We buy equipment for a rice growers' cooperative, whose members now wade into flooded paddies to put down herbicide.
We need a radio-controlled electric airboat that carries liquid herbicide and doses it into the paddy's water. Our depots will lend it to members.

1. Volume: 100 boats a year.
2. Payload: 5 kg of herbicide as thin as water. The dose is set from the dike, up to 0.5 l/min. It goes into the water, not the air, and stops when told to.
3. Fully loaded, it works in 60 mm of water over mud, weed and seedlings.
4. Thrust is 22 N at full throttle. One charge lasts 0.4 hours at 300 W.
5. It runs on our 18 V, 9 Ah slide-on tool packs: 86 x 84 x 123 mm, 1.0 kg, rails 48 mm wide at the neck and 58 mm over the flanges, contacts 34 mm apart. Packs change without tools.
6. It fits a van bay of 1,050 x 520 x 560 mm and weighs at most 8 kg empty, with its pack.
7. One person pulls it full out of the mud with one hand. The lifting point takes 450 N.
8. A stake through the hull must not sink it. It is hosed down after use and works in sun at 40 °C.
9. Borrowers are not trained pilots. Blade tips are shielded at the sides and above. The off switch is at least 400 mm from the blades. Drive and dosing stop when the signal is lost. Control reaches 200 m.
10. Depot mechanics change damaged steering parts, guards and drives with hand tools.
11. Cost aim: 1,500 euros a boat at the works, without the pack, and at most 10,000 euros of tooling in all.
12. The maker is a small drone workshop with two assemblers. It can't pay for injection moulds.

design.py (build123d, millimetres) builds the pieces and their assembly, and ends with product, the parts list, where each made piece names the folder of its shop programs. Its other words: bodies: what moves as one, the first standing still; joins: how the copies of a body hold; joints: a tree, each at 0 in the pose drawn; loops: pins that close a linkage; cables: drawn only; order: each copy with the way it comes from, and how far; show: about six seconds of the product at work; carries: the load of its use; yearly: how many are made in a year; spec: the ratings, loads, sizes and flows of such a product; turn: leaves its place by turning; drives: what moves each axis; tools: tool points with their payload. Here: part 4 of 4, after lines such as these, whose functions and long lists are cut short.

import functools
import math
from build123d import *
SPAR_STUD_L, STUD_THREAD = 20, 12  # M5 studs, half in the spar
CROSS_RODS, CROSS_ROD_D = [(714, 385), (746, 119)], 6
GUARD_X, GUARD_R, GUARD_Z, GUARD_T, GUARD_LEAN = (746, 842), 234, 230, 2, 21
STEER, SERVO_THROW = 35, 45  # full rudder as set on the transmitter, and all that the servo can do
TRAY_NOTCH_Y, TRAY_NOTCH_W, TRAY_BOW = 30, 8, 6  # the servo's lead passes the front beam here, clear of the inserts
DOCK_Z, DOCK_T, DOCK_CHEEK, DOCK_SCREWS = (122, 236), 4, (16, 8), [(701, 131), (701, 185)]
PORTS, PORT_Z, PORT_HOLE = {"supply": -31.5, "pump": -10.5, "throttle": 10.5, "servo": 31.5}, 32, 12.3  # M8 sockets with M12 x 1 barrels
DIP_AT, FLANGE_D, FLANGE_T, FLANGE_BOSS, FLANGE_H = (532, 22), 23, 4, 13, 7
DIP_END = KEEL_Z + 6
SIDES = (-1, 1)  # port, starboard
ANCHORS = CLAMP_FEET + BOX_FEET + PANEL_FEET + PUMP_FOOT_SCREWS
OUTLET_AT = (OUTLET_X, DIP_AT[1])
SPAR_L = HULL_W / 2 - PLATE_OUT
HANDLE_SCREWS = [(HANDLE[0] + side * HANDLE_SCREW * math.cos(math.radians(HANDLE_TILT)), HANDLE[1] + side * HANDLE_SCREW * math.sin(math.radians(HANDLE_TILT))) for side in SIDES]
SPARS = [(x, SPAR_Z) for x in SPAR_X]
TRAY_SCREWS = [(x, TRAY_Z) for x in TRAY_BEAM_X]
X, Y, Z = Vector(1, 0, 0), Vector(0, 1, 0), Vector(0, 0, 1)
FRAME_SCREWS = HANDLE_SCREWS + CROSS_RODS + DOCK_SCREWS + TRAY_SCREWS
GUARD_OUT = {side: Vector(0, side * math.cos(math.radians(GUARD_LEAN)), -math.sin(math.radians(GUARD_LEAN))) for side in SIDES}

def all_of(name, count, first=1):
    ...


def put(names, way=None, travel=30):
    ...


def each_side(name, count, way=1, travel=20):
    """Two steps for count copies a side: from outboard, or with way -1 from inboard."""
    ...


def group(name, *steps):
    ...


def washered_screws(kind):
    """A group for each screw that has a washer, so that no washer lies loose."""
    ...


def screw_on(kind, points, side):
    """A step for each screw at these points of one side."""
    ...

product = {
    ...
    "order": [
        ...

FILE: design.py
        group("link", put("Tie rod-1"), put("Swivel post-2", Y, 80), put("Swivel post-1", -Y, 15), put("Swivel post-3", Y, 15), put(all_of("Grub screw", 3), Z, 10)),
        *washered_screws("Frame"), *washered_screws("Foot"),
        *(group(f"spar {n}", put(f"Spar-{n}"), put(f"Spar stud-{n}", Y * (1 if n <= 3 else -1), 12)) for n in range(1, 7)),
        # Each member is screwed to the starboard plate as it is set on; spigots and pegs then find the port plate's holes
        group(
            "stern", put("Side plate-2"), put("@tray", -Y), *screw_on("Frame", TRAY_SCREWS, 1), put("@dock", -Y), *screw_on("Frame", DOCK_SCREWS, 1),
            put("@drive", X, 80), put(all_of("Block screw", 2, 3), Y, 20), put("@handle", -Y), *screw_on("Frame", HANDLE_SCREWS, 1),
            *(step for n, at in enumerate(CROSS_RODS, 1) for step in (put(f"Cross rod-{n}", -Y, 125), *screw_on("Frame", [at], 1))),
            put(all_of("Cable clip", 2), -Y), put(all_of("Clip screw", 2), Y, 15), put(all_of("Clip nut", 2), -Y, 15),
            put(all_of("Cross bar", 2), -Y), put("Side plate-1", -Y), *screw_on("Frame", FRAME_SCREWS, -1), put(all_of("Block screw", 2), -Y, 20),
            put("Propeller-1", X, 90), put("Propeller washer-1", X, 80), put("Spinner nut-1", X, 80),
            {"put": ["Guard-1"], "turn": {"at": [GUARD_X[0], 0, GUARD_Z], "axis": [1, 0, 0], "angle": 133}, "from": [1, 0, 0], "travel": 150},
            *each_side("Hinge leaf", 2, -1), *each_side("Leaf screw", 4), *each_side("Leaf nut", 4, -1, 10),
            {"put": ["Servo-1", "Servo output-1"], "path": [[0, TRAY_NOTCH_Y, 0], [0, 0, 50]]},
            put(all_of("Servo screw", 4), Z), put("Servo arm-1", Z), put("Arm screw-1", Z),
            put("@rudder 1", -Y, 40), put("@rudder 2", Y, 40), put(all_of("Hinge pin", 4), Z, 36), put(all_of("Pin clip", 8), X, 10),
            put("@link", Z, 40), put(all_of("Post clip", 3), X, 10),
        ),
        group(
            "tank", put("Tank-1"), put(["Filler neck-1", "Vent neck-1", "Dip flange-1"], Z), put("Dip tube-1", Z, 135),
            put("Check valve-2", Z), put(["Vent cap-1", "Strainer-1"], Z, 65), put("Cap liner-1", Z), put("Filler cap-1", Z),
        ),
        *(
            group(f"clamp {n}", put(all_of("Clamp pad", 2, 2 * n - 1)), put(f"Tank clamp-{n}", Z), *(put(all_of(name, 2, 2 * n - 1), Z) for name in ("Magnet cup", "Clamp magnet")))
            for n in (1, 2)
        ),
        group("elbows", put("Link tube-1"), put("Elbow-1", -X), put("Elbow-2", X)),
        # The cowl's magnets are bonded while they sit in their cups with the cowl on, so that all four line up
        group("cowl", put("Cowl-1"), put(all_of("Cowl magnet", 4), -Z, 50)),
        put("Hull-1"), put("Hull bottom-1", -Z), put(all_of("Hull insert", len(ANCHORS)), Z, 80), put("Outlet-1", -Z, 65),
        put("Check valve-1", Z, 70), put("Outlet fitting-1", Z, 60),
        put("Delivery hose-1", X, 20), {"put": ["@pump"], "path": [[15, 0, 0], [0, 0, 60]]}, put(all_of("Pump foot screw", 2), Z, 70),
        put("@stern", Z, 100), *(put(f"@spar {n}", Y * (-1 if n <= 3 else 1), SPAR_L + SPAR_STUD_L) for n in range(1, 7)),
        {"put": ["Suction hose-1"], "path": [[-85, 0, 0], [0, 0, 100]]},
        *each_side("Foot plate", 1), *(step for side in SIDES for step in screw_on("Foot", SPARS, side)),
        *each_side("Guard bracket", 2, -1), *each_side("Bracket screw", 2), *each_side("Bracket nut", 2, -1, 10),
        *(put(all_of("Guard screw", 2, 2 + side), GUARD_OUT[side], 15) for side in SIDES),
        *(put(all_of("Guard nut", 2, 2 + side), -GUARD_OUT[side], 10) for side in SIDES),
        put("@tank", Z, 100), put("@clamp 1", Z, 50), put("@clamp 2", Z, 50), put(all_of("Cable clip", 2, 3), Z, 50), put(all_of("Clamp screw", 4), Z, 50),
        put("@radio box", Z), put(all_of("Box screw", 2), Z, 60), put("@switch", Z), put(all_of("Panel screw", 2), Z, 50),
        put("Aerial plug-1", Y, 10), put([f"{port.capitalize()} plug-1" for port in PORTS], Y, 12),
        put("@elbows", Z, 25), {"put": ["@cowl"], "path": [[0, 0, 90], [-700, 0, 0]]}, {"put": ["Battery-1"], "path": [[0, 0, 105], [-120, 0, 0]]},
    ],
    "show": [
        {"move": {"propeller": 720}, "seconds": 1},
        {"move": {"propeller": 2160, "pump": 540, "steer": STEER}, "seconds": 1.5, "steady": True},
        {"move": {"propeller": 4320, "pump": 1260, "steer": -STEER}, "seconds": 2, "steady": True},
        {"move": {"propeller": 5760, "pump": 1800, "steer": 0}, "seconds": 1.5, "steady": True},
    ],
    "spec": {
        "grams": 6200,
        "size": [945, 468, 506],
        "volts": 18, "watts": 300, "run_hours": 0.4,  # at working speed; full throttle takes 500 W
        "loads": [
            {"on": "Grip-1", "newtons": 450, "way": [0, 0, 1]},  # over three times the loaded boat
            {"on": "Propeller-1", "newtons": 22, "way": [-1, 0, 0]},
        ],
        "flows": [{"of": "water", "bar": 0.5, "in": [*DIP_AT, DIP_END + 2], "out": [*OUTLET_AT, 1]}],  # herbicide suspended in water
    },
}
